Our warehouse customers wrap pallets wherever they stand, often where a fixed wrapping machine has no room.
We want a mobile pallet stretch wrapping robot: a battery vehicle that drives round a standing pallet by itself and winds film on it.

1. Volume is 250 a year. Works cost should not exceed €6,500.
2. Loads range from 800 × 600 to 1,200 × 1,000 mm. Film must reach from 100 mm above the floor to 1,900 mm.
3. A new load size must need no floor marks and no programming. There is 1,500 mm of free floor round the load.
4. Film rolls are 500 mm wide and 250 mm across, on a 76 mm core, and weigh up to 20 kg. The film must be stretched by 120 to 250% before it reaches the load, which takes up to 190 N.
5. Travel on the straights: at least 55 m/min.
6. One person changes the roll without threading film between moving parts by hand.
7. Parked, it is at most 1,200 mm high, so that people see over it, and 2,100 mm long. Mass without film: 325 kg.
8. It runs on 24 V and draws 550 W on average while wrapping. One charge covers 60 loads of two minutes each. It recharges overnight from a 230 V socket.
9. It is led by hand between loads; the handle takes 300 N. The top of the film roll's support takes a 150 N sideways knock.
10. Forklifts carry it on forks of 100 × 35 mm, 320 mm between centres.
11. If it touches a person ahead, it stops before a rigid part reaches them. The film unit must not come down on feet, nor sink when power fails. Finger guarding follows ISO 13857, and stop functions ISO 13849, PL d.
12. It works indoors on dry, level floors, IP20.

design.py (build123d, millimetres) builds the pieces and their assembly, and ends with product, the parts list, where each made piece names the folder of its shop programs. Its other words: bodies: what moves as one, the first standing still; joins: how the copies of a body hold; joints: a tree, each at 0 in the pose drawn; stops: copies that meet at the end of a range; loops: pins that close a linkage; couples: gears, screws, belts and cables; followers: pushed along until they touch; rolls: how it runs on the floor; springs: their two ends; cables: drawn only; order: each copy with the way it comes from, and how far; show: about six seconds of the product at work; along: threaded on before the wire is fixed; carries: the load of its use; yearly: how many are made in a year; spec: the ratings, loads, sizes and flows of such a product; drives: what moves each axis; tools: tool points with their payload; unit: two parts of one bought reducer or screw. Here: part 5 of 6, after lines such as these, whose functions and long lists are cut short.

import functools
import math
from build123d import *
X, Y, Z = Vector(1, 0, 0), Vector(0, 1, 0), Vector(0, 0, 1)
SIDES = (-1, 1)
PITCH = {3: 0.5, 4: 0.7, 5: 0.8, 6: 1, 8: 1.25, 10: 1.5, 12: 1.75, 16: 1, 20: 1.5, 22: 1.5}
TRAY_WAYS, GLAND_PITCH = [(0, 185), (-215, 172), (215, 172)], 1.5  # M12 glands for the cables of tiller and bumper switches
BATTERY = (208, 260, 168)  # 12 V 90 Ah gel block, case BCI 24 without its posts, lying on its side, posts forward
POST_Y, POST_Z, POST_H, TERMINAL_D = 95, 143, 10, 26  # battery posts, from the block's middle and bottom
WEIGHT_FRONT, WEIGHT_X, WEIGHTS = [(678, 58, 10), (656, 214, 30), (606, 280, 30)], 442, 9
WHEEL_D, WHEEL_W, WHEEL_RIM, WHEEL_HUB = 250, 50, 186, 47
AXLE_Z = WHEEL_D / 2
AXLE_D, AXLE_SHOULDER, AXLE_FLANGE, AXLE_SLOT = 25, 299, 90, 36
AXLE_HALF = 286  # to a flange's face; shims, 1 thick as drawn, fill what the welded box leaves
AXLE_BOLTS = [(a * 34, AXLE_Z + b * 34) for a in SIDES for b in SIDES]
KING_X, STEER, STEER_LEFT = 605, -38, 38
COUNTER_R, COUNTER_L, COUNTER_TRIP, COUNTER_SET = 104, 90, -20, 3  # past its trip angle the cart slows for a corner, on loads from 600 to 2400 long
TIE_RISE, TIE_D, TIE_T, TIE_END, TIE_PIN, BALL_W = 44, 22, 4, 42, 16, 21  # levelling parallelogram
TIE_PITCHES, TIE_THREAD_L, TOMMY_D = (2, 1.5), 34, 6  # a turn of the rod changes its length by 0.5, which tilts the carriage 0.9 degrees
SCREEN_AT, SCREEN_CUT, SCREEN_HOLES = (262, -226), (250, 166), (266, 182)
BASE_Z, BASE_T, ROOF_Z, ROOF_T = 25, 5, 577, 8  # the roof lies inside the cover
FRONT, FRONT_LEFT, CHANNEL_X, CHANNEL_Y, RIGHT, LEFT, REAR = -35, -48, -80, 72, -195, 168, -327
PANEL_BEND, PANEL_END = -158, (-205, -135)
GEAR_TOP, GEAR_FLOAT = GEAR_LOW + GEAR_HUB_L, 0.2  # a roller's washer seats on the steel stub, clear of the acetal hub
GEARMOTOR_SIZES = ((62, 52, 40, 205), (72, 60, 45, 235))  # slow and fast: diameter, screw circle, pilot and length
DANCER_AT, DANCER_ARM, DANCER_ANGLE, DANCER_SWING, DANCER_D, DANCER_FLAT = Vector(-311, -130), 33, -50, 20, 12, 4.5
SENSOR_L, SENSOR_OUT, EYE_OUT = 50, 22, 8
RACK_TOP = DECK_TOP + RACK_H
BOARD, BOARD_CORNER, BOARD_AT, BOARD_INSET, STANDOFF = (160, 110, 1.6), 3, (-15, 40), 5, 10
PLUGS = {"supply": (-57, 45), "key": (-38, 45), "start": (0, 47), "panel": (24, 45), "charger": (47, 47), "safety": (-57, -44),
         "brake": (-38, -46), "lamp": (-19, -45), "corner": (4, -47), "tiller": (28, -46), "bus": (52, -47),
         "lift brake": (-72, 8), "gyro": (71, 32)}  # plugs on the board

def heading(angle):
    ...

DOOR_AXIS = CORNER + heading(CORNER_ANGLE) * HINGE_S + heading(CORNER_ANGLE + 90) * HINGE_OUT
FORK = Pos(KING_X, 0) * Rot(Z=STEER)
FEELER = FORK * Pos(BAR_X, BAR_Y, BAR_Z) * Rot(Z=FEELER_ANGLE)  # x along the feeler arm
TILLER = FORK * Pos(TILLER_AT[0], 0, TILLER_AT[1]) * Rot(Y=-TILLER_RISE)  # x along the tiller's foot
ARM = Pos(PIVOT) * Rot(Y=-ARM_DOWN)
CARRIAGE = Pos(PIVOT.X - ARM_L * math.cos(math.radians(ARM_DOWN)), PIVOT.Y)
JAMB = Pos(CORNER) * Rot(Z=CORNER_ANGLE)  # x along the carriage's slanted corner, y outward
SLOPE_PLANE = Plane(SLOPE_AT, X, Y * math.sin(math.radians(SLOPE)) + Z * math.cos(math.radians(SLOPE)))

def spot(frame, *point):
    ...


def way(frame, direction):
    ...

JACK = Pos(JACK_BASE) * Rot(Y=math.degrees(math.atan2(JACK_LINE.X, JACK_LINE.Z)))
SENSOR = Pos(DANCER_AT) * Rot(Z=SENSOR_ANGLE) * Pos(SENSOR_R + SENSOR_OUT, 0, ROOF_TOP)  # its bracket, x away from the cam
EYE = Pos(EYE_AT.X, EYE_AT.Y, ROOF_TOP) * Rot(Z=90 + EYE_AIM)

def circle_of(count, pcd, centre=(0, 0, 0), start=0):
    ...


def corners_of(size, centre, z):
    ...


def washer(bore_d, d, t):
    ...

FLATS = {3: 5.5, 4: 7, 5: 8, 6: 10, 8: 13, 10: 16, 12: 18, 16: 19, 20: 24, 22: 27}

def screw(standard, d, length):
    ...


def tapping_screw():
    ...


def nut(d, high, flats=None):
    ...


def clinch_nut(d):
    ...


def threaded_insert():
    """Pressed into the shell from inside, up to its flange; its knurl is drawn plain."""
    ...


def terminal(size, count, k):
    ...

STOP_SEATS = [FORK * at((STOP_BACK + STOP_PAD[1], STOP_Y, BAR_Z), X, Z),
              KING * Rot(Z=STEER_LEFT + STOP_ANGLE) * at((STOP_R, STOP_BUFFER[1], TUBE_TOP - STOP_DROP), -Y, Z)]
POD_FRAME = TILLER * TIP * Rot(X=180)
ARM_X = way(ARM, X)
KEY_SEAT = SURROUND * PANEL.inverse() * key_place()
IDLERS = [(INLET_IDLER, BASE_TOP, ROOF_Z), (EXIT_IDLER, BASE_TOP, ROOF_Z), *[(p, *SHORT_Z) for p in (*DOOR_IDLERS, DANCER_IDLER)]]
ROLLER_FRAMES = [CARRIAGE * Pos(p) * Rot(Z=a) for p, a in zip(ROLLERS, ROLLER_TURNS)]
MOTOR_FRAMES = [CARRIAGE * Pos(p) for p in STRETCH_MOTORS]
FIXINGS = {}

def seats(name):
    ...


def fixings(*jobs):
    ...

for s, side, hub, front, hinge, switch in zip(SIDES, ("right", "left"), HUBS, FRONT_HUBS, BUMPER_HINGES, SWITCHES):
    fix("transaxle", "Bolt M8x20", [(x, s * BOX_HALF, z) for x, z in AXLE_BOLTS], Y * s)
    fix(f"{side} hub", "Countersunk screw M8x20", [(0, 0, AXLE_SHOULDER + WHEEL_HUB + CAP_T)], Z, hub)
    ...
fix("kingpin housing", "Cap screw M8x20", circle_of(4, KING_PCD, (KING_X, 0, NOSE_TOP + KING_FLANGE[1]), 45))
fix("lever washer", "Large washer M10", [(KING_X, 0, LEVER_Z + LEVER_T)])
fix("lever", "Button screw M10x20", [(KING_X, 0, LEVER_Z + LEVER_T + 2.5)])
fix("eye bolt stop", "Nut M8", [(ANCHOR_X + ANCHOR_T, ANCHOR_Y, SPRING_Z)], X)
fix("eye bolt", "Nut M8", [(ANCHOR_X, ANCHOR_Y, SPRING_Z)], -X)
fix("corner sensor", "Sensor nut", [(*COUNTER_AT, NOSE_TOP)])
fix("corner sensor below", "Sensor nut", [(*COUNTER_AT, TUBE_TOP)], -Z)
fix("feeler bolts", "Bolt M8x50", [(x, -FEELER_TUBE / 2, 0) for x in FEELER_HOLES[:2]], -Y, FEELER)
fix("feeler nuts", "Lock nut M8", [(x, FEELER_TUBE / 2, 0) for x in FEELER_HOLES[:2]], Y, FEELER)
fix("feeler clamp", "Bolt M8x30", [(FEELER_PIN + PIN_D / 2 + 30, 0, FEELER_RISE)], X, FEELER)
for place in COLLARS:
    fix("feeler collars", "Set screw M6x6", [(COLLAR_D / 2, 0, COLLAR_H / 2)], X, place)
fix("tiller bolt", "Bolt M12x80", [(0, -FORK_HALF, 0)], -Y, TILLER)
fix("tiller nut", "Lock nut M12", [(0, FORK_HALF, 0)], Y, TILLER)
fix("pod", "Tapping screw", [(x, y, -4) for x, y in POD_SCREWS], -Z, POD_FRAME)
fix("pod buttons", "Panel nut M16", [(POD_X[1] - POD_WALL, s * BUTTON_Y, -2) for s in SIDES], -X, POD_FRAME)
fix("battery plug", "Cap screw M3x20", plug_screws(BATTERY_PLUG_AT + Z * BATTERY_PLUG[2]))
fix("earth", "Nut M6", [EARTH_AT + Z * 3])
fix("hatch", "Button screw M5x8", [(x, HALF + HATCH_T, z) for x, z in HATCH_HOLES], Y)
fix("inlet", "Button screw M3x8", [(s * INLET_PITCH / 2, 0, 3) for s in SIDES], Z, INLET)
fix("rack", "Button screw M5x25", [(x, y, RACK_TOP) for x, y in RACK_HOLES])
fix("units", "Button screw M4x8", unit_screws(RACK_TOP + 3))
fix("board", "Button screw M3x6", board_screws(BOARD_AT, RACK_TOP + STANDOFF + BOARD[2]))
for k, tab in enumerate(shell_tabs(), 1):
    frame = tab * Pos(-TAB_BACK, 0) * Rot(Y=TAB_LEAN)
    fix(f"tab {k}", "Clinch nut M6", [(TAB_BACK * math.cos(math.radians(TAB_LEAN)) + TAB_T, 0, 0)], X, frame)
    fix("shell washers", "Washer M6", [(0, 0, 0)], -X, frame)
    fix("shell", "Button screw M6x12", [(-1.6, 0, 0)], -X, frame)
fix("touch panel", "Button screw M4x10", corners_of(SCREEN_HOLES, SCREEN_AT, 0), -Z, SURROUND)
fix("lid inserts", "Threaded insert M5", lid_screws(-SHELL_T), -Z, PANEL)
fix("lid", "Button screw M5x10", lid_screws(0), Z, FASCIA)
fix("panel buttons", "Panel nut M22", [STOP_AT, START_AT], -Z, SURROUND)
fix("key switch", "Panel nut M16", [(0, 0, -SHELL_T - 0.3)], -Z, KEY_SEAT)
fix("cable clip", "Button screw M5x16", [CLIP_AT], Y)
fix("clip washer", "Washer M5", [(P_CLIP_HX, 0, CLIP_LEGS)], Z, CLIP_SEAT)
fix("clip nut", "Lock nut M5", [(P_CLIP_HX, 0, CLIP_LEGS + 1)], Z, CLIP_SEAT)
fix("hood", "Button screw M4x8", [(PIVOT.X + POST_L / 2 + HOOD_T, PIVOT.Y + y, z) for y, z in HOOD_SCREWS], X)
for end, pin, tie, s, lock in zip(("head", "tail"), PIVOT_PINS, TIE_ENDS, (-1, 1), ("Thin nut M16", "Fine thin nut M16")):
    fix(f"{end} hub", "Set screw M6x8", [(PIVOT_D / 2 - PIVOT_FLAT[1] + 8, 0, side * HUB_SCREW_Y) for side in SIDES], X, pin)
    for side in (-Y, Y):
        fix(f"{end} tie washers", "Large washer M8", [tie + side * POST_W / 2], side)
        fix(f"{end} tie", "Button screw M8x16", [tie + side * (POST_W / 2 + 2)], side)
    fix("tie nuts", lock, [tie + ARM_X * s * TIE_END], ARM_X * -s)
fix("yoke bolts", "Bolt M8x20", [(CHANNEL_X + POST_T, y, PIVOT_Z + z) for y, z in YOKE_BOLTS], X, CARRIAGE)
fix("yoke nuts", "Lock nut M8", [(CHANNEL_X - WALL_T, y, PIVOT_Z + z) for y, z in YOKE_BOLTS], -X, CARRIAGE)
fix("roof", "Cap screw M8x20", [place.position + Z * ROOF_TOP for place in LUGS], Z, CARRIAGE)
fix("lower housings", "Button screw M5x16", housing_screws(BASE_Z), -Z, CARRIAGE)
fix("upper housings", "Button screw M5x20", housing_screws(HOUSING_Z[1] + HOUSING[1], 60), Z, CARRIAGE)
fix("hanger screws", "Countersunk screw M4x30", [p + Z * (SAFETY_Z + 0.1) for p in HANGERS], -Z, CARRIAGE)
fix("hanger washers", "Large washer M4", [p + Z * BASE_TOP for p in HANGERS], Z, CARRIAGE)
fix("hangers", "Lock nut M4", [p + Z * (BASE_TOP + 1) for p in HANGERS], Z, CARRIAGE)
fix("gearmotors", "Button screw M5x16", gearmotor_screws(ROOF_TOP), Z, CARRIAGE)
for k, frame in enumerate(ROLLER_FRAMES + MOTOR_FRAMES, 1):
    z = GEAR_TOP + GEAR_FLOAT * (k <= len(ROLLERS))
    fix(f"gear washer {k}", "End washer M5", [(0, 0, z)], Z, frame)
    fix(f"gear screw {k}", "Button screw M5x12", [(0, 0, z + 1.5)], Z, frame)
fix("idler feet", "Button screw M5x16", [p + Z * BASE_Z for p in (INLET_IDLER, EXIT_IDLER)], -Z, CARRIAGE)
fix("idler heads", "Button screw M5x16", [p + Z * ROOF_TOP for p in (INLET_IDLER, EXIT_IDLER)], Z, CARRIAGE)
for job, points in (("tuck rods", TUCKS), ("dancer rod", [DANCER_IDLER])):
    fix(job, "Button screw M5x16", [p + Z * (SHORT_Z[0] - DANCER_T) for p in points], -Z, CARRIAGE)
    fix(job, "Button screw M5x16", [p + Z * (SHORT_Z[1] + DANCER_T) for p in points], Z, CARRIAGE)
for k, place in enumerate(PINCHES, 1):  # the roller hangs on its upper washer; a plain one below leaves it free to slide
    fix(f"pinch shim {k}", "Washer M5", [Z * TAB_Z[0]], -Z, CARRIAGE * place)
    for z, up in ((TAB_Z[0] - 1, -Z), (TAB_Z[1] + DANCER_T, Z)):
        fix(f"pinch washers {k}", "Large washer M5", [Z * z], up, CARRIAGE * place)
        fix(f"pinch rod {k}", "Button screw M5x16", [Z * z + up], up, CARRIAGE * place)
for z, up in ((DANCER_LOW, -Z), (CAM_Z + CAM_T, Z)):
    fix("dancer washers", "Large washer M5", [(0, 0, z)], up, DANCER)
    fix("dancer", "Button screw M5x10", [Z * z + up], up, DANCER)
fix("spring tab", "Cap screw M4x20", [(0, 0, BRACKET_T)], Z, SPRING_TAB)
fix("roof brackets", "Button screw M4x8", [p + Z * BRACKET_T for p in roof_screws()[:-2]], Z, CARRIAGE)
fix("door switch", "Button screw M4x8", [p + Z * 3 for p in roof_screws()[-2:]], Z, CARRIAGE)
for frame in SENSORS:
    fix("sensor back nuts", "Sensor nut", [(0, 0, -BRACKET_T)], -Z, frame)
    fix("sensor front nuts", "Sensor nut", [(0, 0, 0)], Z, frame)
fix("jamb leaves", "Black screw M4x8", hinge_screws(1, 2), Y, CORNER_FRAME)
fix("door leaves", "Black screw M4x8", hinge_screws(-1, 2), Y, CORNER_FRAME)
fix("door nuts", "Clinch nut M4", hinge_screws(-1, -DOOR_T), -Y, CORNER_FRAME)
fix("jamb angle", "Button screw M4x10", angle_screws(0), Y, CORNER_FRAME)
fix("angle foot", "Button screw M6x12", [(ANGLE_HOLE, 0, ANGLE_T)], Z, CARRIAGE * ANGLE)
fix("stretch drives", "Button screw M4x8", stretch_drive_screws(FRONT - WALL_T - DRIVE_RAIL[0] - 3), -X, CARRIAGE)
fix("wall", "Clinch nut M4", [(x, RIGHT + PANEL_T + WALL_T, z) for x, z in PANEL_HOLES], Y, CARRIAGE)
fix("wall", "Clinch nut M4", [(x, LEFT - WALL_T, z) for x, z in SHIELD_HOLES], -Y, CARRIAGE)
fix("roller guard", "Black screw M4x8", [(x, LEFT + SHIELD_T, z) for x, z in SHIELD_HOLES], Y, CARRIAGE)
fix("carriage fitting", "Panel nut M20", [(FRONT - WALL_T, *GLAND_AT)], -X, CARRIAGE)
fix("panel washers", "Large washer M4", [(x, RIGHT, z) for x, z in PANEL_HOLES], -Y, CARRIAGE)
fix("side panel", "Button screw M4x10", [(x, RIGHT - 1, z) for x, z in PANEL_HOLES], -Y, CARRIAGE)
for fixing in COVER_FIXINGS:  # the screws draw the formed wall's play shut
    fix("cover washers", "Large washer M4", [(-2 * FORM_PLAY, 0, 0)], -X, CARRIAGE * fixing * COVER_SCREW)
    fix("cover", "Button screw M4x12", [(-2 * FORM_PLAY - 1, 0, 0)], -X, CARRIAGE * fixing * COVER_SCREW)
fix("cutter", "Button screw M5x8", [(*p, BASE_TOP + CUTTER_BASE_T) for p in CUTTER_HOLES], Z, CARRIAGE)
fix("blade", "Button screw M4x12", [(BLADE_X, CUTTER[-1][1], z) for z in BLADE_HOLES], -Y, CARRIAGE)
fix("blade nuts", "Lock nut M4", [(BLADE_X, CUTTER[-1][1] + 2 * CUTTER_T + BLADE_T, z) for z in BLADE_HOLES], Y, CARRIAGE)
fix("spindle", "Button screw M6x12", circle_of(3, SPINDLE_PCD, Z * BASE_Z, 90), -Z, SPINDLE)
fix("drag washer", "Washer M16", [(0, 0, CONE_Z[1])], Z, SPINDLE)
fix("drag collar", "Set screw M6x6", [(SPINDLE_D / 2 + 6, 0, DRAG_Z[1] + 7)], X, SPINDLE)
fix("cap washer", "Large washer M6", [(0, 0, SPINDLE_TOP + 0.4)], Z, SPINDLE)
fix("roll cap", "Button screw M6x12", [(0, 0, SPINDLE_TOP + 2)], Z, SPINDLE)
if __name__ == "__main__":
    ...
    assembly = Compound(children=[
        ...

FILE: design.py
        *[p * screw("ISO7380", 5, 8) for p in seats("Button screw M5x8")],  # Button screw M5x8
        *[p * screw("ISO7380", 5, 10) for p in seats("Button screw M5x10")],  # Button screw M5x10
        *[p * screw("ISO7380", 5, 12) for p in seats("Button screw M5x12")],  # Button screw M5x12
        *[p * screw("ISO7380", 5, 16) for p in seats("Button screw M5x16")],  # Button screw M5x16
        *[p * screw("ISO7380", 5, 20) for p in seats("Button screw M5x20")],  # Button screw M5x20
        *[p * screw("ISO7380", 5, 25) for p in seats("Button screw M5x25")],  # Button screw M5x25
        *[p * screw("ISO7380", 6, 12) for p in seats("Button screw M6x12")],  # Button screw M6x12
        *[p * screw("ISO7380", 8, 16) for p in seats("Button screw M8x16")],  # Button screw M8x16
        *[p * screw("ISO7380", 10, 20) for p in seats("Button screw M10x20")],  # Button screw M10x20
        *[p * screw("ISO4762", 3, 20) for p in seats("Cap screw M3x20")],  # Cap screw M3x20
        *[p * screw("ISO4762", 4, 20) for p in seats("Cap screw M4x20")],  # Cap screw M4x20
        *[p * screw("ISO4762", 4, 40) for p in seats("Cap screw M4x40")],  # Cap screw M4x40
        *[p * screw("ISO4762", 8, 20) for p in seats("Cap screw M8x20")],  # Cap screw M8x20
        *[p * clinch_nut(4) for p in seats("Clinch nut M4")],  # Clinch nut M4
        *[p * clinch_nut(5) for p in seats("Clinch nut M5")],  # Clinch nut M5
        *[p * clinch_nut(6) for p in seats("Clinch nut M6")],  # Clinch nut M6
        *[p * screw("ISO10642", 4, 30) for p in seats("Countersunk screw M4x30")],  # Countersunk screw M4x30
        *[p * screw("ISO10642", 8, 20) for p in seats("Countersunk screw M8x20")],  # Countersunk screw M8x20
        *[p * washer(5.3, 20, 1.5) for p in seats("End washer M5")],  # End washer M5
        *[p * washer(4.3, 12, 1) for p in seats("Large washer M4")],  # Large washer M4
        *[p * washer(5.3, 15, 1) for p in seats("Large washer M5")],  # Large washer M5
        *[p * washer(6.4, 18, 1.6) for p in seats("Large washer M6")],  # Large washer M6
        *[p * washer(8.4, 24, 2) for p in seats("Large washer M8")],  # Large washer M8
        *[p * washer(10.5, 30, 2.5) for p in seats("Large washer M10")],  # Large washer M10
        *[p * nut(4, 5) for p in seats("Lock nut M4")],  # Lock nut M4
        *[p * nut(5, 6.2) for p in seats("Lock nut M5")],  # Lock nut M5
        *[p * nut(8, 9.2) for p in seats("Lock nut M8")],  # Lock nut M8
        *[p * nut(12, 14.4) for p in seats("Lock nut M12")],  # Lock nut M12
        *[p * nut(6, 5.2) for p in seats("Nut M6")],  # Nut M6
        *[p * nut(8, 6.8) for p in seats("Nut M8")],  # Nut M8
        *[p * nut(16, 2.5) for p in seats("Panel nut M16")],  # Panel nut M16
        *[p * nut(20, 3) for p in seats("Panel nut M20")],  # Panel nut M20
        *[p * nut(22, 3) for p in seats("Panel nut M22")],  # Panel nut M22
        *[p * nut(12, 6) for p in seats("Sensor nut")],  # Sensor nut
        *[p * screw("ISO4026", 6, 6) for p in seats("Set screw M6x6")],  # Set screw M6x6
        *[p * screw("ISO4026", 6, 8) for p in seats("Set screw M6x8")],  # Set screw M6x8
        *[p * tapping_screw() for p in seats("Tapping screw")],  # Tapping screw
        *[p * nut(16, 8, 24) for p in seats("Thin nut M16")],  # Thin nut M16
        *[p * nut(16, 8, 24) for p in seats("Fine thin nut M16")],  # Fine thin nut M16
        *[p * threaded_insert() for p in seats("Threaded insert M5")],  # Threaded insert M5
        *[p * washer(5.3, 10, 1) for p in seats("Washer M5")],  # Washer M5
        *[p * washer(6.4, 12, 1.6) for p in seats("Washer M6")],  # Washer M6
        *[p * washer(17, 30, 3) for p in seats("Washer M16")],  # Washer M16
    ])


# The product


def each(name, *numbers):
    return [f"{name}-{k}" for k in numbers or (1,)]


def ones(*names):
    return [f"{name}-1" for name in names]


def pairs(*names):
    return [f"{name}-{k}" for name in names for k in (1, 2)]


def fixed(*jobs):
    return [name for name, _ in fixings(*jobs)]


def xyz(vector):
    return [round(v, 4) for v in Vector(vector)]


def put(copies, direction, travel):
    return {"put": [copies] if isinstance(copies, str) else copies, "from": xyz(Vector(direction).normalized()), "travel": travel}


def led(copies, *moves):
    return {"put": [copies] if isinstance(copies, str) else copies, "path": [xyz(move) for move in moves]}


def fasten(*jobs):
    """One step for each job, kind and direction."""
    steps = {}
    for job in jobs:
        for name, place in fixings(job):
            size = name.split("-")[0].split(" M")[-1].split("x")
            steps.setdefault((job, name.split("-")[0], tuple(xyz(way(place, Z)))), [int(size[1]) + 4 if len(size) == 2 else 26, []])[1].append(name)
    return [put(names, key[2], travel) for key, (travel, names) in steps.items()]


def group(name, *steps):
    return {"group": name, "steps": list(steps)}


def first(copy):
    return {"put": [copy]}


def hinge(name, on, point, axis, **more):
    return {"name": name, "type": "hinge", "on": on, "moves": name, "at": xyz(point), "axis": xyz(axis), **more}


def slide(name, on, point, axis, **more):
    return hinge(name, on, point, axis, **more) | {"type": "slide"}


def thread(male, d, start, end, pitch=None):
    return {"male": male, "d": d, "pitch": pitch or PITCH[d], "from": xyz(start), "to": xyz(end)}


def bought(name, finish, grams, material="steel", threads=()):
    return {"bought": name, "finish": finish, "grams": grams, "material": material, **({"threads": list(threads)} if threads else {})}


GREY, BLACK, YELLOW, ZINC, BRIGHT = "#8f9096 paint", "#2e2f33 paint", "#f0c808 plastic", "zinc steel", "aluminium"
STEEL, STRONG, SHAFTING, ALUMINIUM = "mild steel S235", "structural steel S355", "steel C45", "aluminium 6061-T6"
MADE = {
    (STEEL, GREY): ["Tray", "Fork tube", "Gusset", "Battery stop", "Battery rail", "Right plate", "Left plate", "Battery hatch", "Drive box", "Deck", "Nose plate",
                    "Counterweight", "Stop pad", "Stop lug", "Shell tab", "Spring anchor", "Jack lug", "Fork bridge", "Spring ear",
                    "Fork side", "Fork top", "Front axle", "Tiller stop", "Cross bar", "Buffer pad", "Feeler spigot", "Feeler root", "Feeler crank",
                    "Feeler reach", "Feeler tip", "Tiller", "Tiller sleeve", "Grip",
                    "Bumper bracket", "Switch shelf", "Post foot", "Post", "Post cheek", "Pivot boss", "Arm hub", "Arm beam", "Beam cap",
                    "Head cheek", "Tail cheek"],
    (STEEL, "#f0c808 paint"): ["Post hood"],
    (STRONG, GREY): ["Kingpin"],
    (STRONG, BLACK): ["Carriage base"],
    (STRONG, "blackened steel"): ["Roll spindle", "Spindle foot"],
    (STEEL, BLACK): ["Yoke back", "Yoke cheek", "Carriage wall", "Drive rail", "Wall lug", "Door jamb", "Side panel", "Door", "Door tab", "Bolt guide",
                     "Photocell bracket"],
    (STEEL, ZINC): ["Hub cap", "Kingpin housing", "Kingpin spacer", "Spring lever", "Bumper leaf", "Bumper strip", "Bumper flag", "Tie rod", "Tie spacer",
                    "Jamb angle", "Gear spacer", "Dancer shaft", "Dancer arm", "Dancer cam", "Spring tab", "Sensor bracket", "Pinch slider", "Cutter base",
                    "Cutter bracket", "Blade shield", "Axle shim"],
    (SHAFTING, ZINC): ["Pivot pin"],
    (SHAFTING, "blackened steel"): ["Feeler pin", "Feeler collar", "Drag collar", "Motor gear", "Door bolt", "Upper stub"],
    ("brass C360", "brass"): ["Hinge sleeve"],
    ("alloy steel 42CrMo4", "blackened steel"): ["Tie pin"],  # as sold, 30 HRC
    ("stainless steel 420", "stainless steel"): ["Film blade"],
    (ALUMINIUM, "black anodised aluminium"): ["Carriage roof", "Safety plate"],
    ("aluminium 5052-H32", "black anodised aluminium"): ["Roller guard"],
    (ALUMINIUM, BRIGHT): ["Electrics plate", "Roller core", "Lower stub", "Bearing housing", "Long idler", "Short idler", "Long rod", "Short rod"],
    ("spring steel", ZINC): ["Steering spring", "Dancer spring", "Tiller spring"],
    ("spring steel", "blackened steel"): ["Drag spring", "Pinch spring"],
    ("ABS", YELLOW): ["Shell", "Right casing", "Left casing"],
    ("ABS", "#55565a plastic"): ["Panel surround"],
    ("ABS", "#2e2f33 plastic"): ["Carriage cover"],
    ("PC", "#38383b plastic"): ["Bumper hoop"],
    ("PA12", "#66676b plastic"): ["Pod top", "Pod bottom"],
    ("acetal (POM)", "black plastic"): ["Roll cone", "Roll cap"],
    ("acetal (POM)", "white plastic"): ["Roller gear"],
    ("rubber NBR", "black rubber"): ["Roller sleeve", "Panel gasket"],
    ("foam", "black foam"): ["Battery pad"],
    ("cork", "cork"): ["Drag lining"],
    ("FR4", "green plastic"): ["Control board"],
}
STANDARDS = {"Bolt": "ISO4017", "Button screw": "ISO7380", "Black screw": "ISO7380", "Cap screw": "ISO4762", "Countersunk screw": "ISO10642", "Set screw": "ISO4026",
             "Nut": "ISO4032", "Lock nut": "ISO10511", "Thin nut": "ISO4035", "Washer": "ISO7089", "Clinch nut": "CLINCH"}
TRANSAXLE = "transaxle gearbox 32:1 with differential, permanent-magnet motor 24 V 400 W 2650 rpm and spring-applied brake 4 N m 24 V with hand release"
SCREW_JACK = ("sealed screw jack, worm gearbox and self-locking lead screw Tr20x4, brushless motor 24 V 320 W with a hexagon for winding by hand, "
              "spring-applied brake 1 N m 24 V 11 W with hand release, 3.6 kN, 22 mm/s, stroke 375, end switches and pulse encoder")
# Rpm, rated and peak N m, and watts. Each motor gives 204 N at its rollers, and 190 N stretch the film 120% and more; the fast rollers pay out 65 m a minute
GEARMOTORS = {"Slow": (115, 8.5, 17, 120), "Fast": (250, 8.5, 19, 250)}
GEARMOTOR_NAMES = {name: f"planetary gear motor {size[0]} mm, 24 V {watts} W, {rpm} rpm, {rated} N m, with encoder"
                   for (name, (rpm, rated, _, watts)), size in zip(GEARMOTORS.items(), GEARMOTOR_SIZES)}
P_CLIP = "P-clip 14 mm, band 12 wide, rubber-lined steel, M5"
PLATE_SWITCH = "safety switch with sprung plunger, neck M12 x 1.5, trips at 1.5 of 14 mm, 2 NC, 24 V 3 A"
REAR_WHEEL, FRONT_WHEEL = "solid drive wheel 250 x 50, bore 25 with keyway, rubber on cast iron, 450 kg", "solid wheel 200 x 50, bore 20, roller bearing, rubber on cast iron, 300 kg"
FEELER_WHEEL, ROD_END = "pneumatic wheel 3.50-8, 390 x 92, bore 20, ribbed", "rod end M16 x {}, male, right-hand, bore 16, 32 kN"
BUMPER_SWITCH, DOOR_HINGE, LAMP = "safety limit switch with sprung plunger, 2 NC, 24 V 3 A", "butt hinge 90 x 32 x 2, steel, 2 screws a leaf", "flashing LED signal lamp 58 mm, red, 24 V 2 W, M20 stud"
SENSOR_THREAD = [thread(True, 12, (0, 0, 0), (0, 0, -SENSOR_L), 1)]
BOUGHT = {
    "Battery": bought("gel lead-acid battery 12 V 90 Ah, case BCI 24, 260 x 168 x 208, 218 over its M8 posts, with end grips", "dark grey plastic", 26500, "PP",
                      [thread(False, 8, (BATTERY[0] + POST_H, s * POST_Y, POST_Z), (BATTERY[0] + POST_H - 14, s * POST_Y, POST_Z)) for s in SIDES]),
    "Post fuse": bought("terminal fuse 100 A 58 V in an insulated holder for an M8 post", "red plastic", 60, "PA6", [thread(True, 8, (0, 0, 0), (0, 0, -12))]),
    "Battery terminal": bought("insulated screw terminal for an M8 post, 10 mm2", "black plastic", 25, "PA6", [thread(True, 8, (0, 0, 0), (0, 0, -12))]),
    "Transaxle housing": bought(TRANSAXLE, BRIGHT, 5200, "aluminium",
                                [thread(False, 8, (x, s * AXLE_HALF, z - AXLE_Z), (x, s * (AXLE_HALF - 14), z - AXLE_Z)) for s in SIDES
                                 for x, z in AXLE_BOLTS]),
    "Half shaft": bought(TRANSAXLE, "steel", 1700, threads=[thread(False, 8, Z * (AXLE_SHOULDER + WHEEL_HUB - 0.5), Z * (AXLE_SHOULDER + WHEEL_HUB - 18.5))]),
    "Axle bearing": bought(TRANSAXLE, "steel", 120),
    "Axle seal": bought(TRANSAXLE, "black rubber", 8, "rubber"),
    "Differential": bought(TRANSAXLE, "steel", 3200),
    "Traction motor": bought(TRANSAXLE, BLACK, 4600),
    "Traction rotor": bought(TRANSAXLE, "steel", 2500),
    "Traction brake": bought(TRANSAXLE, ZINC, 1100),
    "Wheel key": bought("parallel key DIN6885 A 8 x 7 x 36, steel C45", "steel", 15),
    "Gear key": bought("round-ended key 5 x 5 x 25 to DIN 6885, steel C45", "steel", 5),
    "Rear wheel": bought(REAR_WHEEL, "#1c1c1e paint", 3800, "cast iron"),
    "Rear tyre": bought(REAR_WHEEL, "black rubber", 1300, "rubber"),
    "Front wheel": bought(FRONT_WHEEL, "#1c1c1e paint", 2700, "cast iron"),
    "Front tyre": bought(FRONT_WHEEL, "#505052 rubber", 800, "rubber"),
    "Feeler rim": bought(FEELER_WHEEL, ZINC, 1500),
    "Feeler tyre": bought(FEELER_WHEEL, "black rubber", 1600, "rubber"),
    **{f"{name} {ring} ring": {"bought": f"BEARING {size}"} for name, size in (("Kingpin", 6205), ("Roller", 6002), ("Idler", 608))
       for ring in ("inner", "outer")},
    "Corner sensor": bought("inductive proximity switch M12 x 90, 24 V PNP", "nickel", 40, "brass", [thread(True, 12, (0, 0, 0), (0, 0, -COUNTER_L), 1)]),
    "Tension sensor": bought("analogue inductive sensor M12, 24 V, 0-10 V", "nickel", 25, "brass", SENSOR_THREAD),
    "Photocell": bought("diffuse laser photocell M12, 24 V PNP, 2 m", "nickel", 25, "brass", SENSOR_THREAD),
    "Tiller buffer": bought("rubber buffer 30 x 30, one stud M8 x 20", "black rubber", 40, "rubber", [thread(True, 8, (0, 0, 0), (0, 0, -20))]),
    "Steering buffer": bought("rubber buffer 40 x 30, 55 Shore A, one stud M8 x 20", "black rubber", 70, "rubber", [thread(True, 8, (0, 0, 0), (0, 0, -20))]),
    "Grommet": bought("rubber grommet for a 10 mm hole, 10 x 7, 2 mm panel", "black rubber", 1, "rubber") | {"flexible": True},
    "Cable gland": bought("cable gland M12 x 1.5, cable 3.5 to 7 mm, nylon", "black plastic", 4, "PA6", [thread(True, 12, (0, 0, 0), (0, 0, -8), GLAND_PITCH)]),
    "Power gland": bought("cable gland M16 x 1.5, cable 5 to 10 mm, nylon", "black plastic", 7, "PA6", [thread(True, 16, (0, 0, 0), (0, 0, -8), GLAND_PITCH)]),
    "Clip band": bought(P_CLIP, ZINC, 6.3, ZINC),
    "Clip liner": bought(P_CLIP, "black rubber", 1.5, "rubber") | {"flexible": True},
    "Drive button": bought("momentary push button 16 mm, 1 NO, 24 V 2 A", "white plastic", 14, "PA6", [thread(True, 16, (0, 0, 0), (0, 0, -14))]),
    "Bumper switch": bought(BUMPER_SWITCH, "black plastic", 85, "PA6"),
    "Switch plunger": bought(BUMPER_SWITCH, "steel", 10),
    "Plate switch": bought(PLATE_SWITCH, "black plastic", 55, "PA6", [thread(True, 12, (0, 0, 0), (0, 0, -BASE_T), GLAND_PITCH)]),
    "Plate plunger": bought(PLATE_SWITCH, "steel", 7),
    "Lamp base": bought(LAMP, "black plastic", 35, "PC", [thread(True, 20, (0, 0, 0), (0, 0, -14))]),
    "Lamp dome": bought(LAMP, "#a01018 plastic", 40, "PC"),
    "Pivot bush": bought("flanged composite bush 25 x 28 x 16.5, flange 35", "bronze", 20),
    "Dancer bush": bought("flanged plain bush 12 x 14 x 9, flange 20, plastic", "black plastic", 1, "PA6"),
    "Conduit fitting": bought("conduit fitting M20 for 22 mm conduit, polyamide", "black plastic", 10, "PA6", [thread(True, 20, (0, 0, 0), (0, 0, -10))]),
    **{name: bought(ROD_END.format(pitch), ZINC, 150, threads=[thread(True, TIE_PIN, (0, 0, -26), (0, 0, -66), pitch)])
       for name, pitch in zip(("Rod end", "Fine rod end"), TIE_PITCHES)},
    **{name: bought(ROD_END.format(pitch), "steel", 55) for name, pitch in zip(("Rod end ball", "Fine rod end ball"), TIE_PITCHES)},
    "Jack housing": bought(SCREW_JACK, BRIGHT, 4600),
    "Jack motor": bought(SCREW_JACK, BLACK, 2400),
    "Jack brake": bought(SCREW_JACK, ZINC, 420),
    "Jack screw": bought(SCREW_JACK, "steel", 1500),
    "Jack rod": bought(SCREW_JACK, "chrome", 1900),
    "Jack pin": bought("clevis pin 16 x 68 with head and groove for a DIN 6799 size 12 clip, zinc steel", ZINC, 115),
    "Jack clip": {"bought": "DIN6799 12"},
    "Right edge trim": bought("clip-on U-section edge trim for 3 mm, EPDM with steel core, right", "black rubber", 140, "rubber"),
    "Left edge trim": bought("clip-on U-section edge trim for 3 mm, EPDM with steel core, left", "black rubber", 140, "rubber"),
    "Touch panel": bought("touch panel 11 inch, 24 V 12 W, RS-485", "#202226 plastic", 1300, "ABS",
                          [thread(False, 4, p, p + Z * 7) for p in corners_of(SCREEN_HOLES, (0, 0), 0)]),
    "Emergency stop": bought("emergency stop button 22 mm, 40 mm head, twist release, 2 NC, 24 V 6 A", "red plastic", 60, "PA6",
                             [thread(True, 22, (0, 0, 0), (0, 0, -16))]),
    "Start button": bought("push button 22 mm, 2 NO, 24 V 6 A", "green plastic", 35, "PA6", [thread(True, 22, (0, 0, 0), (0, 0, -16))]),
    "Key switch": bought("key switch 16 mm, off, on and a sprung third position, 2 poles, 24 V 4 A", "chrome", 30, "zinc", [thread(True, 16, (0, 0, 0), (0, 0, -14))]),
    "Charger": bought("high-frequency battery charger 230 V in, 24 V 12 A out, fused, earthed, with drive lockout contact", BRIGHT, 1900, "aluminium"),
    "Motor drive": bought("four-quadrant drive for brushed and brushless motors, 24 V 25 A, 60 A peak, inrush limiter, RS-485", BRIGHT, 450, "aluminium"),
    "Stretch drive": bought("four-quadrant DC motor drive 24 V 15 A, 30 A peak, inrush limiter, RS-485, with two sensor inputs", BRIGHT, 220, "aluminium"),
    "Contactor": bought("DC contactor 24 V 80 A with mirror contact, coil 24 V 7 W", "black plastic", 350, "PA6"),
    "Safety relay": bought("safety relay 24 V, ISO 13849 PL d, five two-channel inputs with cross-fault test, monitored reset, timed muting, "
                           "contactor feedback and three outputs 2 A", "yellow plastic", 380, "PA6"),
    "Main fuse": bought("strip fuse 63 A 32 V in covered holder", "black plastic", 70, "PA6"),
    "Fuse block": bought("covered block with three blade fuses 20, 20 and 4 A 32 V and a minus terminal", "black plastic", 90, "PA6"),
    "Heading sensor": bought("yaw-rate gyro with heading output, 200 deg/s, drift under 0.5 deg/min, 24 V 1 W, RS-485 in and out", "black plastic", 70, "PA6"),
    "Battery plug": bought("two-pole battery connector 80 A, a mated pair", "red plastic", 60, "PC"),
    "Earth stud": bought("flanged weld stud M6 x 12, copper-plated steel", "copper", 3, threads=[thread(True, 6, Z * 13, Z)]),
    "Toothed lock washer": bought("toothed lock washer DIN 6798 A 6.4, zinc steel", ZINC, 0.4),
    "Earth lug": bought("crimp ring lug M6 for 1.5 mm2, tinned copper", "nickel", 1, "copper"),
    "Plate spacer": bought("round spacer M5 x 15, bore 5.3, outside 10, aluminium", BRIGHT, 2, "aluminium"),
    "Standoff": bought("brass board pillar M3 x 10, male-female", "brass", 2, "brass",
                       [thread(True, 3, (0, 0, 0), (0, 0, -6)), thread(False, 3, Z * STANDOFF, Z * (STANDOFF - 6))]),
    "Mains inlet": bought("flange inlet IEC 60320 C14, 10 A 250 V, screws 40 apart, with insulating boot", "black plastic", 12, "PA6"),
    "Jamb leaf": bought(DOOR_HINGE, BLACK, 36),
    "Door leaf": bought(DOOR_HINGE, BLACK, 22),
    "Door knob": bought("flat knurled knob 16 x 4 with neck 8 x 10 and stud M5 x 9", "blackened steel", 11, threads=[thread(True, 5, (0, 0, 0), (0, 0, -9))]),
    "Door switch": bought("coded magnetic safety switch, two channels, 24 V 0.1 A", "black plastic", 12, "PA6"),
    "Door magnet": bought("coded magnet for a safety switch, 28 x 12 x 3", "black plastic", 4, "PA6"),
    **{f"{name} gearmotor": bought(text, BLACK, grams, threads=[thread(False, 5, p, p - Z * 12) for p in circle_of(4, size[1], start=45)])
       for (name, text), size, grams in zip(GEARMOTOR_NAMES.items(), GEARMOTOR_SIZES, (2400, 3400))},
    **{f"{name} gearmotor shaft": bought(text, "steel", 160, threads=[thread(False, 5, Z * (GEAR_TOP - ROOF_Z - 0.3), Z * (GEAR_TOP - ROOF_Z - 13.3))])
       for name, text in GEARMOTOR_NAMES.items()},
    "Hanger spacer": bought("round spacer M4 x 18, bore 4.3, outside 8, stainless", "stainless steel", 5),
    "Locating pin": bought("slotted spring pin ISO 8752 5 x 16, heavy duty", "blackened steel", 1.5),

    "Threaded insert M5": bought("flanged, knurled press-in insert M5 for plastics, hole 7, brass", "brass", 1, "brass", [thread(False, 5, Z, Z * -3.2)]),
    "Fine thin nut M16": {"bought": "ISO4035 M16x1.5"},
    "Idler spacer": bought("round spacer M8 x 3, bore 8.2, outside 12, aluminium", BRIGHT, 1, "aluminium"),
    "Cam spacer": bought("round spacer M12 x 10, bore 12.2, outside 18, aluminium", BRIGHT, 4, "aluminium"),
    "Tab spacer": bought("round spacer M4 x 13, bore 4.3, outside 10, aluminium", BRIGHT, 2, "aluminium"),
    "Eye bolt": bought("eye bolt DIN 444 LB M8 x 45, zinc steel", ZINC, 24, threads=[thread(True, 8, (0, 0, -12), (0, 0, -45))]),
    "Dancer stop": bought("hardened dowel pin 8 m6 x 24, steel, ISO 8734", "steel", 9.5),
    "End washer M5": bought("shaft end washer for M5, 20 x 1.5, zinc steel", ZINC, 3.5),
    "Tapping screw": {"bought": "TAPPING 3.5x13"},
    "Sensor nut": {"bought": "ISO4035 M12x1"},
    **{f"Panel nut M{d}": bought(f"thin panel nut M{d}x{PITCH[d]}, hexagon {FLATS[d]}, {t} thick, brass", "brass", grams, "brass",
                                 [thread(False, d, (0, 0, 0), (0, 0, t))]) for d, t, grams in ((16, 2.5, 2), (20, 3, 4), (22, 3, 6))},
    **{f"Large washer M{d}": bought(f"large or penny washer ISO7093 M{d}, {3 * d} x {t}, zinc steel", ZINC, grams)
       for d, t, grams in ((4, 1, 1), (5, 1, 1), (6, 1.6, 3), (8, 2, 6), (10, 2.5, 12))},
}
BOUGHT |= {name: {"bought": f"{STANDARDS[name.split(' M')[0]]} M{name.split(' M')[1]}", "finish": "blackened steel" if name.startswith(("Black", "Set")) else ZINC}
           for name in FIXINGS if name not in BOUGHT}

BOTH = ((1, "right"), (2, "left"))
PINCH_NAMES = ("slow pinch", "fast pinch")
IDLER_NAMES = ("inlet idler", "exit idler", "slow pinch roller", "fast pinch roller", "first tuck roller", "second tuck roller", "dancer roller")
IDLER_BODIES = ("carriage", "carriage", *PINCH_NAMES, "door", "door", "dancer")
IDLER_TUBES, IDLER_RODS = (pairs(f"Long {part}") + each(f"Short {part}", 1, 2, 3, 4, 5) for part in ("idler", "rod"))
ROLLER_DRIVES = (("slow motor", "Motor gear-1"), ("fast motor", "Motor gear-2"), ("fast motor", "Motor gear-2"))


def idler_core(k):
    return [IDLER_RODS[k], *each("Idler inner ring", 2 * k + 1, 2 * k + 2), *each("Idler spacer", 2 * k + 1, 2 * k + 2)]


def pinch_jobs(k):
    return f"pinch shim {k}", f"pinch washers {k}", f"pinch rod {k}"


def gear_fixings(k):
    return [f"Gear key-{k}", *fixed(f"gear washer {k}", f"gear screw {k}")]


BODIES = {
    "chassis": ["Tray-1"],
    "right wheel": ones("Half shaft", "Axle bearing", "Wheel key", "Rear wheel", "Rear tyre", "Hub cap", "Differential") + fixed("right hub"),
    "left wheel": [f"{name}-2" for name in ("Half shaft", "Axle bearing", "Wheel key", "Rear wheel", "Rear tyre", "Hub cap")] + fixed("left hub"),
    "traction rotor": ["Traction rotor-1"],
    "steering": ones("Kingpin", "Spring lever", "Fork top", "Stop lug", "Front axle", "Tiller stop", "Cross bar", "Buffer pad", "Tiller buffer", "Feeler spigot",
                     "Feeler root", "Feeler crank", "Feeler reach", "Feeler tip", "Fork bridge", "Tiller spring") + ["Spring ear-2"]
    + pairs("Kingpin inner ring", "Kingpin spacer", "Fork side")
    + fixed("front washers", "front wheels", "lever washer", "lever", "feeler bolts", "feeler nuts", "feeler clamp", "tiller bolt", "tiller nut"),
    "feeler height": ["Feeler pin-1"] + pairs("Feeler collar") + fixed("feeler collars"),
    "right front wheel": ["Front wheel-1", "Front tyre-1"],
    "left front wheel": ["Front wheel-2", "Front tyre-2"],
    "feeler wheel": ones("Feeler rim", "Feeler tyre"),
    "tiller": ones("Tiller", "Tiller sleeve", "Spring ear", "Grommet", "Pod top", "Pod bottom") + pairs("Grip", "Drive button") + fixed("pod", "pod buttons"),
    **{f"{side} bumper": [f"{name}-{k}" for name in ("Bumper leaf", "Bumper strip", "Bumper flag", "Hinge sleeve")]
       + fixed(*[f"{side} {job}" for job in ("hinge bolt", "hinge nut", "hoop", "leaf")]) for k, side in BOTH},
    **{f"{side} plunger": [f"Switch plunger-{k}"] for k, side in BOTH},
    "arm": ones("Arm beam", "Beam cap", "Power gland", "Conduit fitting", "Right casing", "Left casing", "Right edge trim", "Left edge trim")
    + ["Cable gland-4", "Jack pin-2", "Jack clip-2"] + pairs("Pivot pin", "Head cheek", "Tail cheek") + each("Arm hub", 1, 2, 3, 4)
    + fixed("casing washers", "casings", "head hub", "tail hub"),
    "tie rod": ones("Tie rod", "Rod end", "Fine rod end") + fixed("tie nuts"),
    "jack": ones("Jack housing", "Jack motor", "Jack brake"),
    "jack screw": ["Jack screw-1"],
    "jack rod": ["Jack rod-1"],
    "carriage": ones("Yoke back", "Carriage base", "Carriage wall", "Carriage roof", "Door jamb", "Jamb angle", "Drive rail", "Slow gearmotor",
                     "Fast gearmotor", "Side panel", "Roller guard", "Door switch", "Dancer stop", "Tab spacer", "Spring tab", "Dancer spring", "Sensor bracket",
                     "Photocell bracket", "Tension sensor", "Photocell", "Carriage cover",
                     "Cutter base", "Cutter bracket", "Film blade", "Blade shield", "Roll spindle", "Spindle foot", "Drag lining", "Drag spring", "Drag collar")
    + ["Roll cap-1"]  # it turns freely on its neck with the roll
    + pairs("Yoke cheek", "Jamb leaf", "Stretch drive", "Dancer bush", "Plate switch") + each("Pivot boss", 3, 4) + each("Pivot bush", 3, 4) + each("Tie spacer", 3, 4)
    + ["Fine rod end ball-1", "Tie pin-2", "Conduit fitting-2"] + each("Locating pin", 3, 4)
    + each("Wall lug", 1, 2, 3, 4) + each("Bearing housing", *range(1, 7)) + each("Roller outer ring", *range(1, 7))
    + idler_core(0) + idler_core(1)
    + fixed("tail tie washers", "tail tie", "yoke bolts", "yoke nuts", "roof", "lower housings", "upper housings", "gearmotors", "idler feet", "idler heads",
            "spring tab", "roof brackets", "door switch", "sensor back nuts", "sensor front nuts",
            "jamb leaves", "jamb angle", "angle foot", "stretch drives", "carriage fitting", "wall", "panel washers", "side panel", "roller guard",
            "cover washers", "cover", "cutter", "blade", "blade nuts", "spindle", "drag washer", "drag collar", "cap washer", "roll cap"),
    "safety plate": ["Safety plate-1"] + each("Hanger spacer", 1, 2, 3, 4) + fixed("hanger screws", "hanger washers", "hangers"),
    **{f"{side} plate plunger": [f"Plate plunger-{k}"] for k, side in BOTH},
    "door": ones("Door", "Door magnet", "Bolt guide") + pairs("Door tab", "Door leaf") + each("Pinch spring", 1, 2, 3, 4) + idler_core(4) + idler_core(5)
    + fixed("door leaves", "door nuts", "tuck rods"),
    **{name: each("Pinch slider", 2 * k - 1, 2 * k) + idler_core(k + 1) + fixed(*pinch_jobs(k)) for k, name in enumerate(PINCH_NAMES, 1)},
    "door bolt": ones("Door bolt", "Door knob"),
    "dancer": ones("Dancer shaft", "Dancer cam", "Cam spacer") + pairs("Dancer arm") + idler_core(6) + fixed("dancer rod", "dancer washers", "dancer"),
    "roll cone": ["Roll cone-1"],
    **{f"roller {k}": [f"{name}-{k}" for name in ("Roller core", "Roller sleeve", "Lower stub", "Upper stub", "Gear spacer", "Roller gear")]
       + each("Roller inner ring", k, k + 3) + gear_fixings(k) for k in (1, 2, 3)},
    **{f"{name.lower()} motor": [f"{name} gearmotor shaft-1", f"Motor gear-{k}"] + gear_fixings(k + 3) for k, name in enumerate(GEARMOTORS, 1)},
    **{name: [IDLER_TUBES[k], *each("Idler outer ring", 2 * k + 1, 2 * k + 2)] for k, name in enumerate(IDLER_NAMES)},
}
WELDS = {
    "Tray-1": ones("Battery stop", "Battery rail", "Right plate", "Left plate", "Drive box") + pairs("Fork tube", "Gusset", "Jack lug"),
    "Fork tube-1": ones("Right plate", "Drive box", "Deck"),
    "Fork tube-2": ones("Right plate", "Left plate", "Nose plate", "Post foot", "Stop pad") + pairs("Gusset"),
    "Gusset-1": ["Stop pad-1"],
    "Nose plate-1": ["Stop pad-2", "Counterweight-1"],
    **{f"Counterweight-{k}": [f"Counterweight-{k + 1}"] for k in range(1, WEIGHTS)},
    "Deck-1": ones("Drive box", "Left plate", "Spring anchor", "Earth stud") + each("Shell tab", *range(1, 7)),
    "Right plate-1": ["Bumper bracket-1"],
    "Left plate-1": ["Bumper bracket-2"],
    **{f"Bumper bracket-{k}": [f"Switch shelf-{k}"] for k in (1, 2)},
    "Post-1": ["Post foot-1"] + pairs("Post cheek"),
    "Fork top-1": ones("Kingpin", "Stop lug") + pairs("Fork side"),
    "Fork side-1": ones("Front axle", "Tiller stop", "Cross bar", "Fork bridge"),
    "Fork side-2": ones("Front axle", "Tiller stop", "Cross bar", "Fork bridge"),
    "Cross bar-1": ones("Feeler spigot", "Buffer pad"),
    "Fork bridge-1": ["Spring ear-2"],
    "Feeler crank-1": ones("Feeler root", "Feeler reach"),
    "Feeler reach-1": ["Feeler tip-1"],
    "Tiller-1": ones("Tiller sleeve", "Spring ear") + pairs("Grip"),
    **{f"Bumper leaf-{k}": [f"Bumper flag-{k}"] for k in (1, 2)},
    "Arm beam-1": ["Beam cap-1"] + pairs("Head cheek", "Tail cheek"),
    **{cheek: [f"Arm hub-{k}"] for k, cheek in enumerate(pairs("Head cheek", "Tail cheek"), 1)},
    "Yoke back-1": pairs("Yoke cheek"),
    **{cheek: [f"Pivot boss-{k}"] for k, cheek in enumerate(pairs("Post cheek", "Yoke cheek"), 1)},
    "Carriage wall-1": ones("Carriage base", "Drive rail") + each("Wall lug", 1, 2, 3, 4),
    "Door jamb-1": ["Carriage base-1"],
    "Door-1": pairs("Door tab") + ["Bolt guide-1"],
    "Dancer shaft-1": pairs("Dancer arm"),
    "Cutter base-1": ["Cutter bracket-1"],
    "Spindle foot-1": ["Roll spindle-1"],
}
CLINCHED = {"Carriage wall-1": "wall", **{f"Bumper leaf-{k}": f"{side} leaf" for k, side in BOTH}, **{f"Shell tab-{k}": f"tab {k}" for k in range(1, 7)},
            "Door-1": "door nuts", "Shell-1": "lid inserts"}
JOINS = [[a, b, "weld"] for a, others in WELDS.items() for b in others]
JOINS += [[a, b, "glue"] for a, b in (ones("Battery pad", "Battery hatch"), ones("Door magnet", "Door"),
                                      ones("Drag lining", "Spindle foot"), ones("Panel gasket", "Shell"))]
JOINS += [[f"Battery-{k}", "Tray-1", "rests"] for k in (1, 2)]
JOINS += [[f"Locating pin-{k}", seat, "press"] for k, seat in enumerate(("Nose plate-1", "Nose plate-1", "Wall lug-1", "Wall lug-4"), 1)]
JOINS += [[f"{name}-{k}", f"Roller core-{k}", "glue"] for name in ("Roller sleeve", "Lower stub", "Upper stub") for k in (1, 2, 3)]
JOINS += [[name, sheet, "press"] for sheet, job in CLINCHED.items() for name in fixed(job)] + [["Grommet-1", "Tiller-1", "snap"]]
JOINS += [[f"Pivot bush-{k}", f"Pivot boss-{k}", "press"]
          for k in (1, 2, 3, 4)] + [["Dancer bush-1", "Carriage base-1", "press"], ["Dancer bush-2", "Carriage roof-1", "press"],
                                    ["Dancer stop-1", "Carriage roof-1", "press"]]
JOINS += [[f"Kingpin outer ring-{k}", "Kingpin housing-1", "press"] for k in (1, 2)]
JOINS += [[f"Roller inner ring-{k + more}", f"{end} stub-{k}", "press"] for end, more in (("Lower", 0), ("Upper", 3)) for k in (1, 2, 3)]
JOINS += [[f"Idler outer ring-{k + 1}", IDLER_TUBES[k // 2], "press"] for k in range(2 * len(IDLERS))]
JOINS += [[f"{side} edge trim-1", f"{side} casing-1", "clamp"] for side in ("Right", "Left")]

AHEAD, ASIDE = way(FORK, X), way(FORK, Y)
ALONG, OUT, ARM_Z, JACK_Z, SLOPE_Z = way(FEELER, X), way(JAMB, Y), way(ARM, Z), way(JACK, Z), SLOPE_PLANE.z_dir


def rings(name, k):
    return [f"{name} inner ring-{k}", f"{name} outer ring-{k}"]


def cheek_steps(cheek, k, inward):
    return group(cheek, first(cheek), put(f"Pivot boss-{k}", inward, 20))


def clinched(*sheets, way_in):
    return [step for sheet in sheets for step in (group(sheet, first(sheet), *fasten(CLINCHED[sheet])), put(f"@{sheet}", way_in, 40))]


def bumper_steps(k, side):
    inward = Y * (3 - 2 * k)
    return [group(f"{side} leaf", first(f"Bumper leaf-{k}"), *fasten(f"{side} leaf"), put(f"Bumper flag-{k}", inward, 20)), put(f"Hinge sleeve-{k}", -Z, 115),
            put(f"@{side} leaf", X, 90), *fasten(f"{side} hinge bolt", f"{side} hinge nut"),
            led([f"Bumper switch-{k}", f"Switch plunger-{k}"], inward * 20, X * 420)]


def roller_steps(k):
    return [group(f"roller {k}", first(f"Roller core-{k}"), put(f"Lower stub-{k}", -Z, 16), put(f"Upper stub-{k}", Z, 16), put(f"Roller sleeve-{k}", Z, 580),
                  put(f"Bearing housing-{k}", -Z, 20), put(rings("Roller", k), -Z, 14)),
            put(f"@roller {k}", Z, 30)]


def idler_steps(k):
    low, top = 2 * k + 1, 2 * k + 2
    return group(IDLER_NAMES[k], first(IDLER_TUBES[k]), put(rings("Idler", low), -Z, 12), put(IDLER_RODS[k], Z, 560), put(rings("Idler", top), Z, 16),
                 put(f"Idler spacer-{low}", -Z, 10), put(f"Idler spacer-{top}", Z, 10))


ORDER = [
    # Chassis weldment
    first("Tray-1"), put(ones("Battery stop", "Battery rail") + pairs("Jack lug"), Z, 220), put(pairs("Fork tube"), Z, 60), put(pairs("Gusset"), -Z, 200),
    put("Right plate-1", -Y, 30), put("Left plate-1", Y, 30), put("Drive box-1", -X, 60), put("Deck-1", Z, 30), put(ones("Nose plate", "Post foot"), Z, 30),
    put("Stop pad-1", -Y, 40), put("Stop pad-2", -Z, 30), *[put(f"Counterweight-{k + 1}", Z, 20) for k in range(WEIGHTS)], put(pairs("Bumper bracket"), X, 90),
    put("Switch shelf-1", Y, 40), put("Switch shelf-2", -Y, 40),
    put(ones("Spring anchor", "Earth stud"), Z, 40), *clinched(*each("Shell tab", *range(1, 7)), way_in=Z),
    put("Post-1", Z, 40), cheek_steps("Post cheek-1", 1, Y), cheek_steps("Post cheek-2", 2, -Y), put("@Post cheek-1", Z, 40), put("@Post cheek-2", Z, 40),
    led("Pivot bush-1", Y * 22, Z * 100), led("Pivot bush-2", -Y * 22, Z * 100), put(each("Cable gland", 1, 2, 3), X, 20), put(pairs("Locating pin"), Z, 20),
    # Traction
    put(ones("Transaxle housing", "Differential", "Traction motor", "Traction rotor", "Traction brake") + pairs("Half shaft", "Axle bearing", "Axle seal"), -Z,
        260), put(pairs("Axle shim"), -Z, 170), *fasten("transaxle"), put(pairs("Wheel key"), Z, 12),
    *[step for k, s, side in ((1, -1, "right"), (2, 1, "left"))
      for step in (put([f"Rear wheel-{k}", f"Rear tyre-{k}"], Y * s, 70), put(f"Hub cap-{k}", Y * s, 20), *fasten(f"{side} hub"))],
    # Steering, with the feeler
    *[put(f"Steering buffer-{k}", way(seat, Z), 25) for k, seat in enumerate(STOP_SEATS, 1)],
    group("kingpin housing", first("Kingpin housing-1"), put(rings("Kingpin", 2), -Z, 60), put("Kingpin spacer-1", -Z, 45), put(rings("Kingpin", 1), -Z, 20)),
    put("@kingpin housing", Z, 70), *fasten("kingpin housing"),
    group("fork", first("Fork side-1"), put(ones("Front axle", "Tiller stop"), ASIDE, 200), put("Fork side-2", ASIDE, 140), put("Cross bar-1", Z, 50),
          group("bridge", first("Fork bridge-1"), put("Spring ear-2", AHEAD, 20)), put("@bridge", -AHEAD, 40),
          put("Feeler spigot-1", ALONG, 30), put("Fork top-1", Z, 30), put(ones("Kingpin", "Stop lug"), Z, 30),
          put("Buffer pad-1", AHEAD, 20), put("Tiller buffer-1", AHEAD, 25), put(["Front wheel-1", "Front tyre-1"], -ASIDE, 70),
          put(["Front wheel-2", "Front tyre-2"], ASIDE, 70), *fasten("front washers", "front wheels"),
          group("feeler", first("Feeler root-1"), put("Feeler crank-1", ALONG, 30), put("Feeler reach-1", ALONG, 30), put("Feeler tip-1", ALONG, 20),
                put("Feeler pin-1", Z, 220), *fasten("feeler clamp"),
                put("Feeler collar-2", -Z, 150), put(ones("Feeler rim", "Feeler tyre"), -Z, 140), put("Feeler collar-1", -Z, 50), *fasten("feeler collars")),
          put("@feeler", ALONG, 220), *fasten("feeler bolts", "feeler nuts")),
    {**put("@fork", -Z, 380), "turn": {"at": [KING_X, 0, 0], "axis": xyz(Z), "angle": -STEER}},
    put("Kingpin spacer-2", Z, 50), put("Spring lever-1", Z, 20), *fasten("lever washer", "lever"),
    group("eye bolt", first("Eye bolt-1"), *[{**step, "from": xyz(-X)} for step in fasten("eye bolt stop")]), put("@eye bolt", X, 40), *fasten("eye bolt"),
    *fasten("corner sensor below"), put("Corner sensor-1", Z, 90), *fasten("corner sensor"),
    # Bumper hinges and switches
    *bumper_steps(*BOTH[0]), *bumper_steps(*BOTH[1]), *fasten("switch screws", "switch nuts"),
    # Jack, batteries and electrics
    led(ones("Jack housing", "Jack motor", "Jack brake", "Jack screw", "Jack rod"), Z * 60, -X * 22, Z * 260), led("Jack pin-1", Y * 250, Z * 260),
    put("Jack clip-1", X, 24), put("Steering spring-1", Z, 60),
    put("Battery plug-1", Z, 280), put("Toothed lock washer-1", Z, 20), put("Earth lug-1", Z, 20), *fasten("battery plug", "earth"),
    group("hatch", first("Battery hatch-1"), put("Battery pad-1", -Y, 20)),
    group("inner battery", first("Battery-2"), put(each("Battery terminal", 2, 3), X, 20)), put("@inner battery", Y, 560),
    group("outer battery", first("Battery-1"), put(ones("Post fuse", "Battery terminal"), X, 20)), put("@outer battery", Y, 300),
    put("@hatch", Y, 30), *fasten("hatch"), put("Mains inlet-1", Y, 50), *fasten("inlet"),
    put(each("Plate spacer", 1, 2, 3, 4), Z, 20), put("Electrics plate-1", Z, 60), *fasten("rack"),
    put(ones("Charger", "Safety relay", "Main fuse", "Fuse block", "Heading sensor") + pairs("Contactor", "Motor drive") + each("Standoff", 1, 2, 3, 4), Z, 40),
    *fasten("units"), put("Control board-1", Z, 40), *fasten("board"),
    # Shell, and its lid with the panel
    group("shell", first("Shell-1"), *fasten("lid inserts"), put("Panel gasket-1", SLOPE_Z, 10)),
    led("@shell", Z * 290, Y * 150, Z * 700), *fasten("shell washers", "shell"), put(ones("Lamp base", "Lamp dome"), X, 30),
    group("lid", first("Panel surround-1"), put("Key switch-1", way(KEY_SEAT, Z), 30), *fasten("key switch"),
          put(ones("Touch panel", "Emergency stop", "Start button"), SLOPE_Z, 70), *fasten("touch panel"),
          *[{**step, "travel": 50} for step in fasten("panel buttons")]),
    put("@lid", SLOPE_Z, 70), *fasten("lid"),
    # Arm
    led(ones("Clip band", "Clip liner"), -Y * 35, Z * 260), put(fixed("clip washer"), -X, 14), *fasten("cable clip", "clip nut"),
    group("arm", first("Arm beam-1"), put("Beam cap-1", ARM_X, 20), put(ones("Head cheek", "Tail cheek"), -Y, 20), put(["Head cheek-2", "Tail cheek-2"], Y, 20),
          put(each("Arm hub", 1, 3), -Y, 30), put(each("Arm hub", 2, 4), Y, 30), put("Conduit fitting-1", -ARM_Z, 20),
          *[led(gland, ARM_X * 10, -ARM_Z * 60) for gland in ("Power gland-1", "Cable gland-4")]),
    put("@arm", Z, 200), put("Pivot pin-1", -Y, 130), *fasten("head hub"), put("Jack pin-2", -Y, 80), put("Jack clip-2", X, 24),
    # Carriage, on the bench
    group("carriage", first("Carriage base-1"), *clinched("Carriage wall-1", way_in=Z), put("Door jamb-1", Z, 20), put(each("Wall lug", 1, 2, 3, 4), Z, 40),
          put("Drive rail-1", -X, 30), put(each("Locating pin", 3, 4), Z, 20),
          cheek_steps("Yoke cheek-1", 3, Y), cheek_steps("Yoke cheek-2", 4, -Y),
          group("yoke", first("Yoke back-1"), put("@Yoke cheek-1", X, 20), put("@Yoke cheek-2", X, 20), led("Pivot bush-3", Y * 22, X * 80),
                led("Pivot bush-4", -Y * 22, X * 80)), put("@yoke", X, 60), *fasten("yoke bolts", "yoke nuts"),
          group("cutter", first("Cutter base-1"), put("Cutter bracket-1", Z, 20), put("Film blade-1", Y, 10), put("Blade shield-1", Y, 10), *fasten("blade", "blade nuts")),
          put("@cutter", Z, 20), *fasten("cutter"),
          put("Conduit fitting-2", X, 20), *fasten("carriage fitting"), put(pairs("Stretch drive"), -X, 30), *fasten("stretch drives"),
          put("Roller guard-1", Z, 20), *fasten("roller guard"),
          *roller_steps(1), *roller_steps(2), *roller_steps(3), *fasten("lower housings"), put("Dancer bush-1", -Z, 15),
          *[idler_steps(k) for k in (0, 1, 6)], put("@inlet idler", Z, 20), put("@exit idler", Z, 20), *fasten("idler feet"),
          put("Safety plate-1", -Z, 40), *fasten("hanger screws"), put(each("Hanger spacer", 1, 2, 3, 4), Z, 30), *fasten("hanger washers", "hangers"),
          *[put([f"Plate switch-{k}", f"Plate plunger-{k}"], Z, 25) for k in (1, 2)],
          group("dancer", first("Dancer shaft-1"), put("Dancer arm-1", -Z, 30), put("Dancer arm-2", Z, 40), put("@dancer roller", heading(DANCER_ANGLE), 40),
                *fasten("dancer rod")), put("@dancer", Z, 20),
          group("roof", first("Carriage roof-1"), put(["Dancer bush-2", "Dancer stop-1"], Z, 20),
                *[put(ones(f"{name} gearmotor", f"{name} gearmotor shaft"), -Z, 70) for name in GEARMOTORS], *fasten("gearmotors"),
                put(ones("Sensor bracket", "Photocell bracket", "Door switch"), Z, 40),
                *fasten("roof brackets", "door switch", "sensor back nuts"),
                put("Tension sensor-1", way(SENSOR, X), 40), put("Photocell-1", way(EYE, -X), 50), *fasten("sensor front nuts")),
          put("@roof", Z, 260), *fasten("roof", "idler heads"), put("Jamb angle-1", Z, 50), *fasten("jamb angle", "angle foot"),
          *[put(rings("Roller", k), Z, 50) for k in (4, 5, 6)], put(each("Bearing housing", 4, 5, 6), Z, 50), *fasten("upper housings"),
          put(each("Gear spacer", 1, 2, 3), Z, 45),
          *[put(f"Gear key-{k}", way(frame, X), 8) for k, frame in enumerate(ROLLER_FRAMES + MOTOR_FRAMES, 1)],
          *[put(gear, Z, 40) for gear in each("Roller gear", 1, 2, 3) + pairs("Motor gear")],
          *fasten(*[f"gear {part} {k}" for k in range(1, 6) for part in ("washer", "screw")]),
          *[idler_steps(k) for k in (2, 3, 4, 5)],
          group("door", first("Door-1"), put(pairs("Door tab") + ["Bolt guide-1"], X, 20), *fasten("door nuts"),
                *[put(f"Pinch {part}-{k}", Z * (-1) ** k, 12) for k in (1, 2, 3, 4) for part in ("slider", "spring")],
                *[put(f"@{name}", X, 40) for name in IDLER_NAMES[2:6]], *fasten(*pinch_jobs(1), *pinch_jobs(2), "tuck rods"), put("Door magnet-1", X, 10)),
          {**put("@door", -X, 150), "turn": {"at": xyz(spot(CARRIAGE, DOOR_AXIS)), "axis": xyz(-Z), "angle": 60}},
          *[put([f"Jamb leaf-{k}", f"Door leaf-{k}"], OUT, 20) for k in (1, 2)], *fasten("jamb leaves", "door leaves"),
          put("Door bolt-1", Z, 560), put("Door knob-1", -X, 30),
          put("Cam spacer-1", Z, 30), put("Dancer cam-1", Z, 20), *fasten("dancer washers", "dancer"), put("Tab spacer-1", Z, 20), put("Spring tab-1", Z, 20),
          *fasten("spring tab"), put("Dancer spring-1", Z, 30), put("Side panel-1", Vector(PANEL_BEND, RIGHT) - Vector(*PANEL_END), 120),
          *fasten("panel washers", "side panel"), put("Carriage cover-1", Z, 110), *fasten("cover washers", "cover"),
          group("spindle", first("Spindle foot-1"), put("Roll spindle-1", Z, 20)), put("@spindle", Z, 20), *fasten("spindle"), put("Drag lining-1", Z, 450),
          put("Roll cone-1", Z, 450), *[{**step, "travel": 350} for step in fasten("drag washer")], put("Drag spring-1", Z, 350), put("Drag collar-1", Z, 320),
          *fasten("drag collar"), put("Roll cap-1", Z, 40), *fasten("cap washer", "roll cap")),
    put("@carriage", -X, 150), put("Pivot pin-2", -Y, 130), *fasten("tail hub"),
    # Levelling rod and arm casing
    group("tie rod", first("Tie rod-1"), *fasten("tie nuts"), put(ones("Rod end", "Rod end ball"), ARM_X, 40),
          put(ones("Fine rod end", "Fine rod end ball"), -ARM_X, 40)),
    put("@tie rod", Z, 80), put(each("Tie spacer", 1, 2, 3, 4), Z, 80), put(pairs("Tie pin"), -Y, 110),
    *fasten("head tie washers", "tail tie washers", "head tie", "tail tie"), put("Post hood-1", X + Z, 30), *fasten("hood"),
    group("left casing", first("Left casing-1"), put("Left edge trim-1", -Y, 20)), led("@left casing", Y * 7, Z * 240, ARM_X * 70, Z * 400),
    group("right casing", first("Right casing-1"), put("Right edge trim-1", Y, 20)), led("@right casing", -Y * 7, Z * 240, ARM_X * 70, Z * 400),
    *fasten("casing washers", "casings"),
    # Tiller and bumper
    group("tiller", first("Tiller-1"), put("Tiller sleeve-1", ASIDE, 60), put("Grip-1", -ASIDE, 20), put("Grip-2", ASIDE, 20),
          put("Spring ear-1", way(TILLER, Z), 10), put("Grommet-1", way(TILLER, Z), 10),
          group("pod", first("Pod top-1"), put(pairs("Drive button"), way(POD_FRAME, X), 40), *fasten("pod buttons")), put("@pod", way(POD_FRAME, Z), 60),
          put("Pod bottom-1", way(POD_FRAME, -Z), 40), *fasten("pod")),
    put("@tiller", AHEAD, 120), *fasten("tiller bolt", "tiller nut"), led("Tiller spring-1", AHEAD * 8, -Z * 4),
    put("Bumper hoop-1", X, 420), put("Bumper strip-1", -Y, 10), put("Bumper strip-2", Y, 10), *fasten("right hoop", "left hoop"),
]


def cable(d, finish, *stops):
    """Stops are (point, direction) or (point, direction, body); a direction of None follows the neighbours."""
    points = [Vector(stop[0]) for stop in stops]
    return {"d": d, "finish": finish, "through": [[stop[2] if len(stop) > 2 else "chassis", xyz(points[k]),
        xyz((points[k + 1] - points[k - 1] if stop[1] is None else Vector(stop[1])).normalized())] for k, stop in enumerate(stops)]}


def hop(d, finish, start, end, top):
    """From one upright terminal over to another."""
    middle = (start + end) / 2
    return cable(d, finish, (start, Z), ((middle.X, middle.Y, top), Vector(end.X - start.X, end.Y - start.Y)), (end, -Z))


def on(body, frame, point, direction):
    return spot(frame, point), None if direction is None else way(frame, direction), body


def lug(size, centre, count, k):
    return terminal(size, count, k) + Vector(*centre, RACK_TOP)


def plug(name):
    return Vector(*BOARD_AT, RACK_TOP + STANDOFF + BOARD[2]) + Vector(*PLUGS[name])
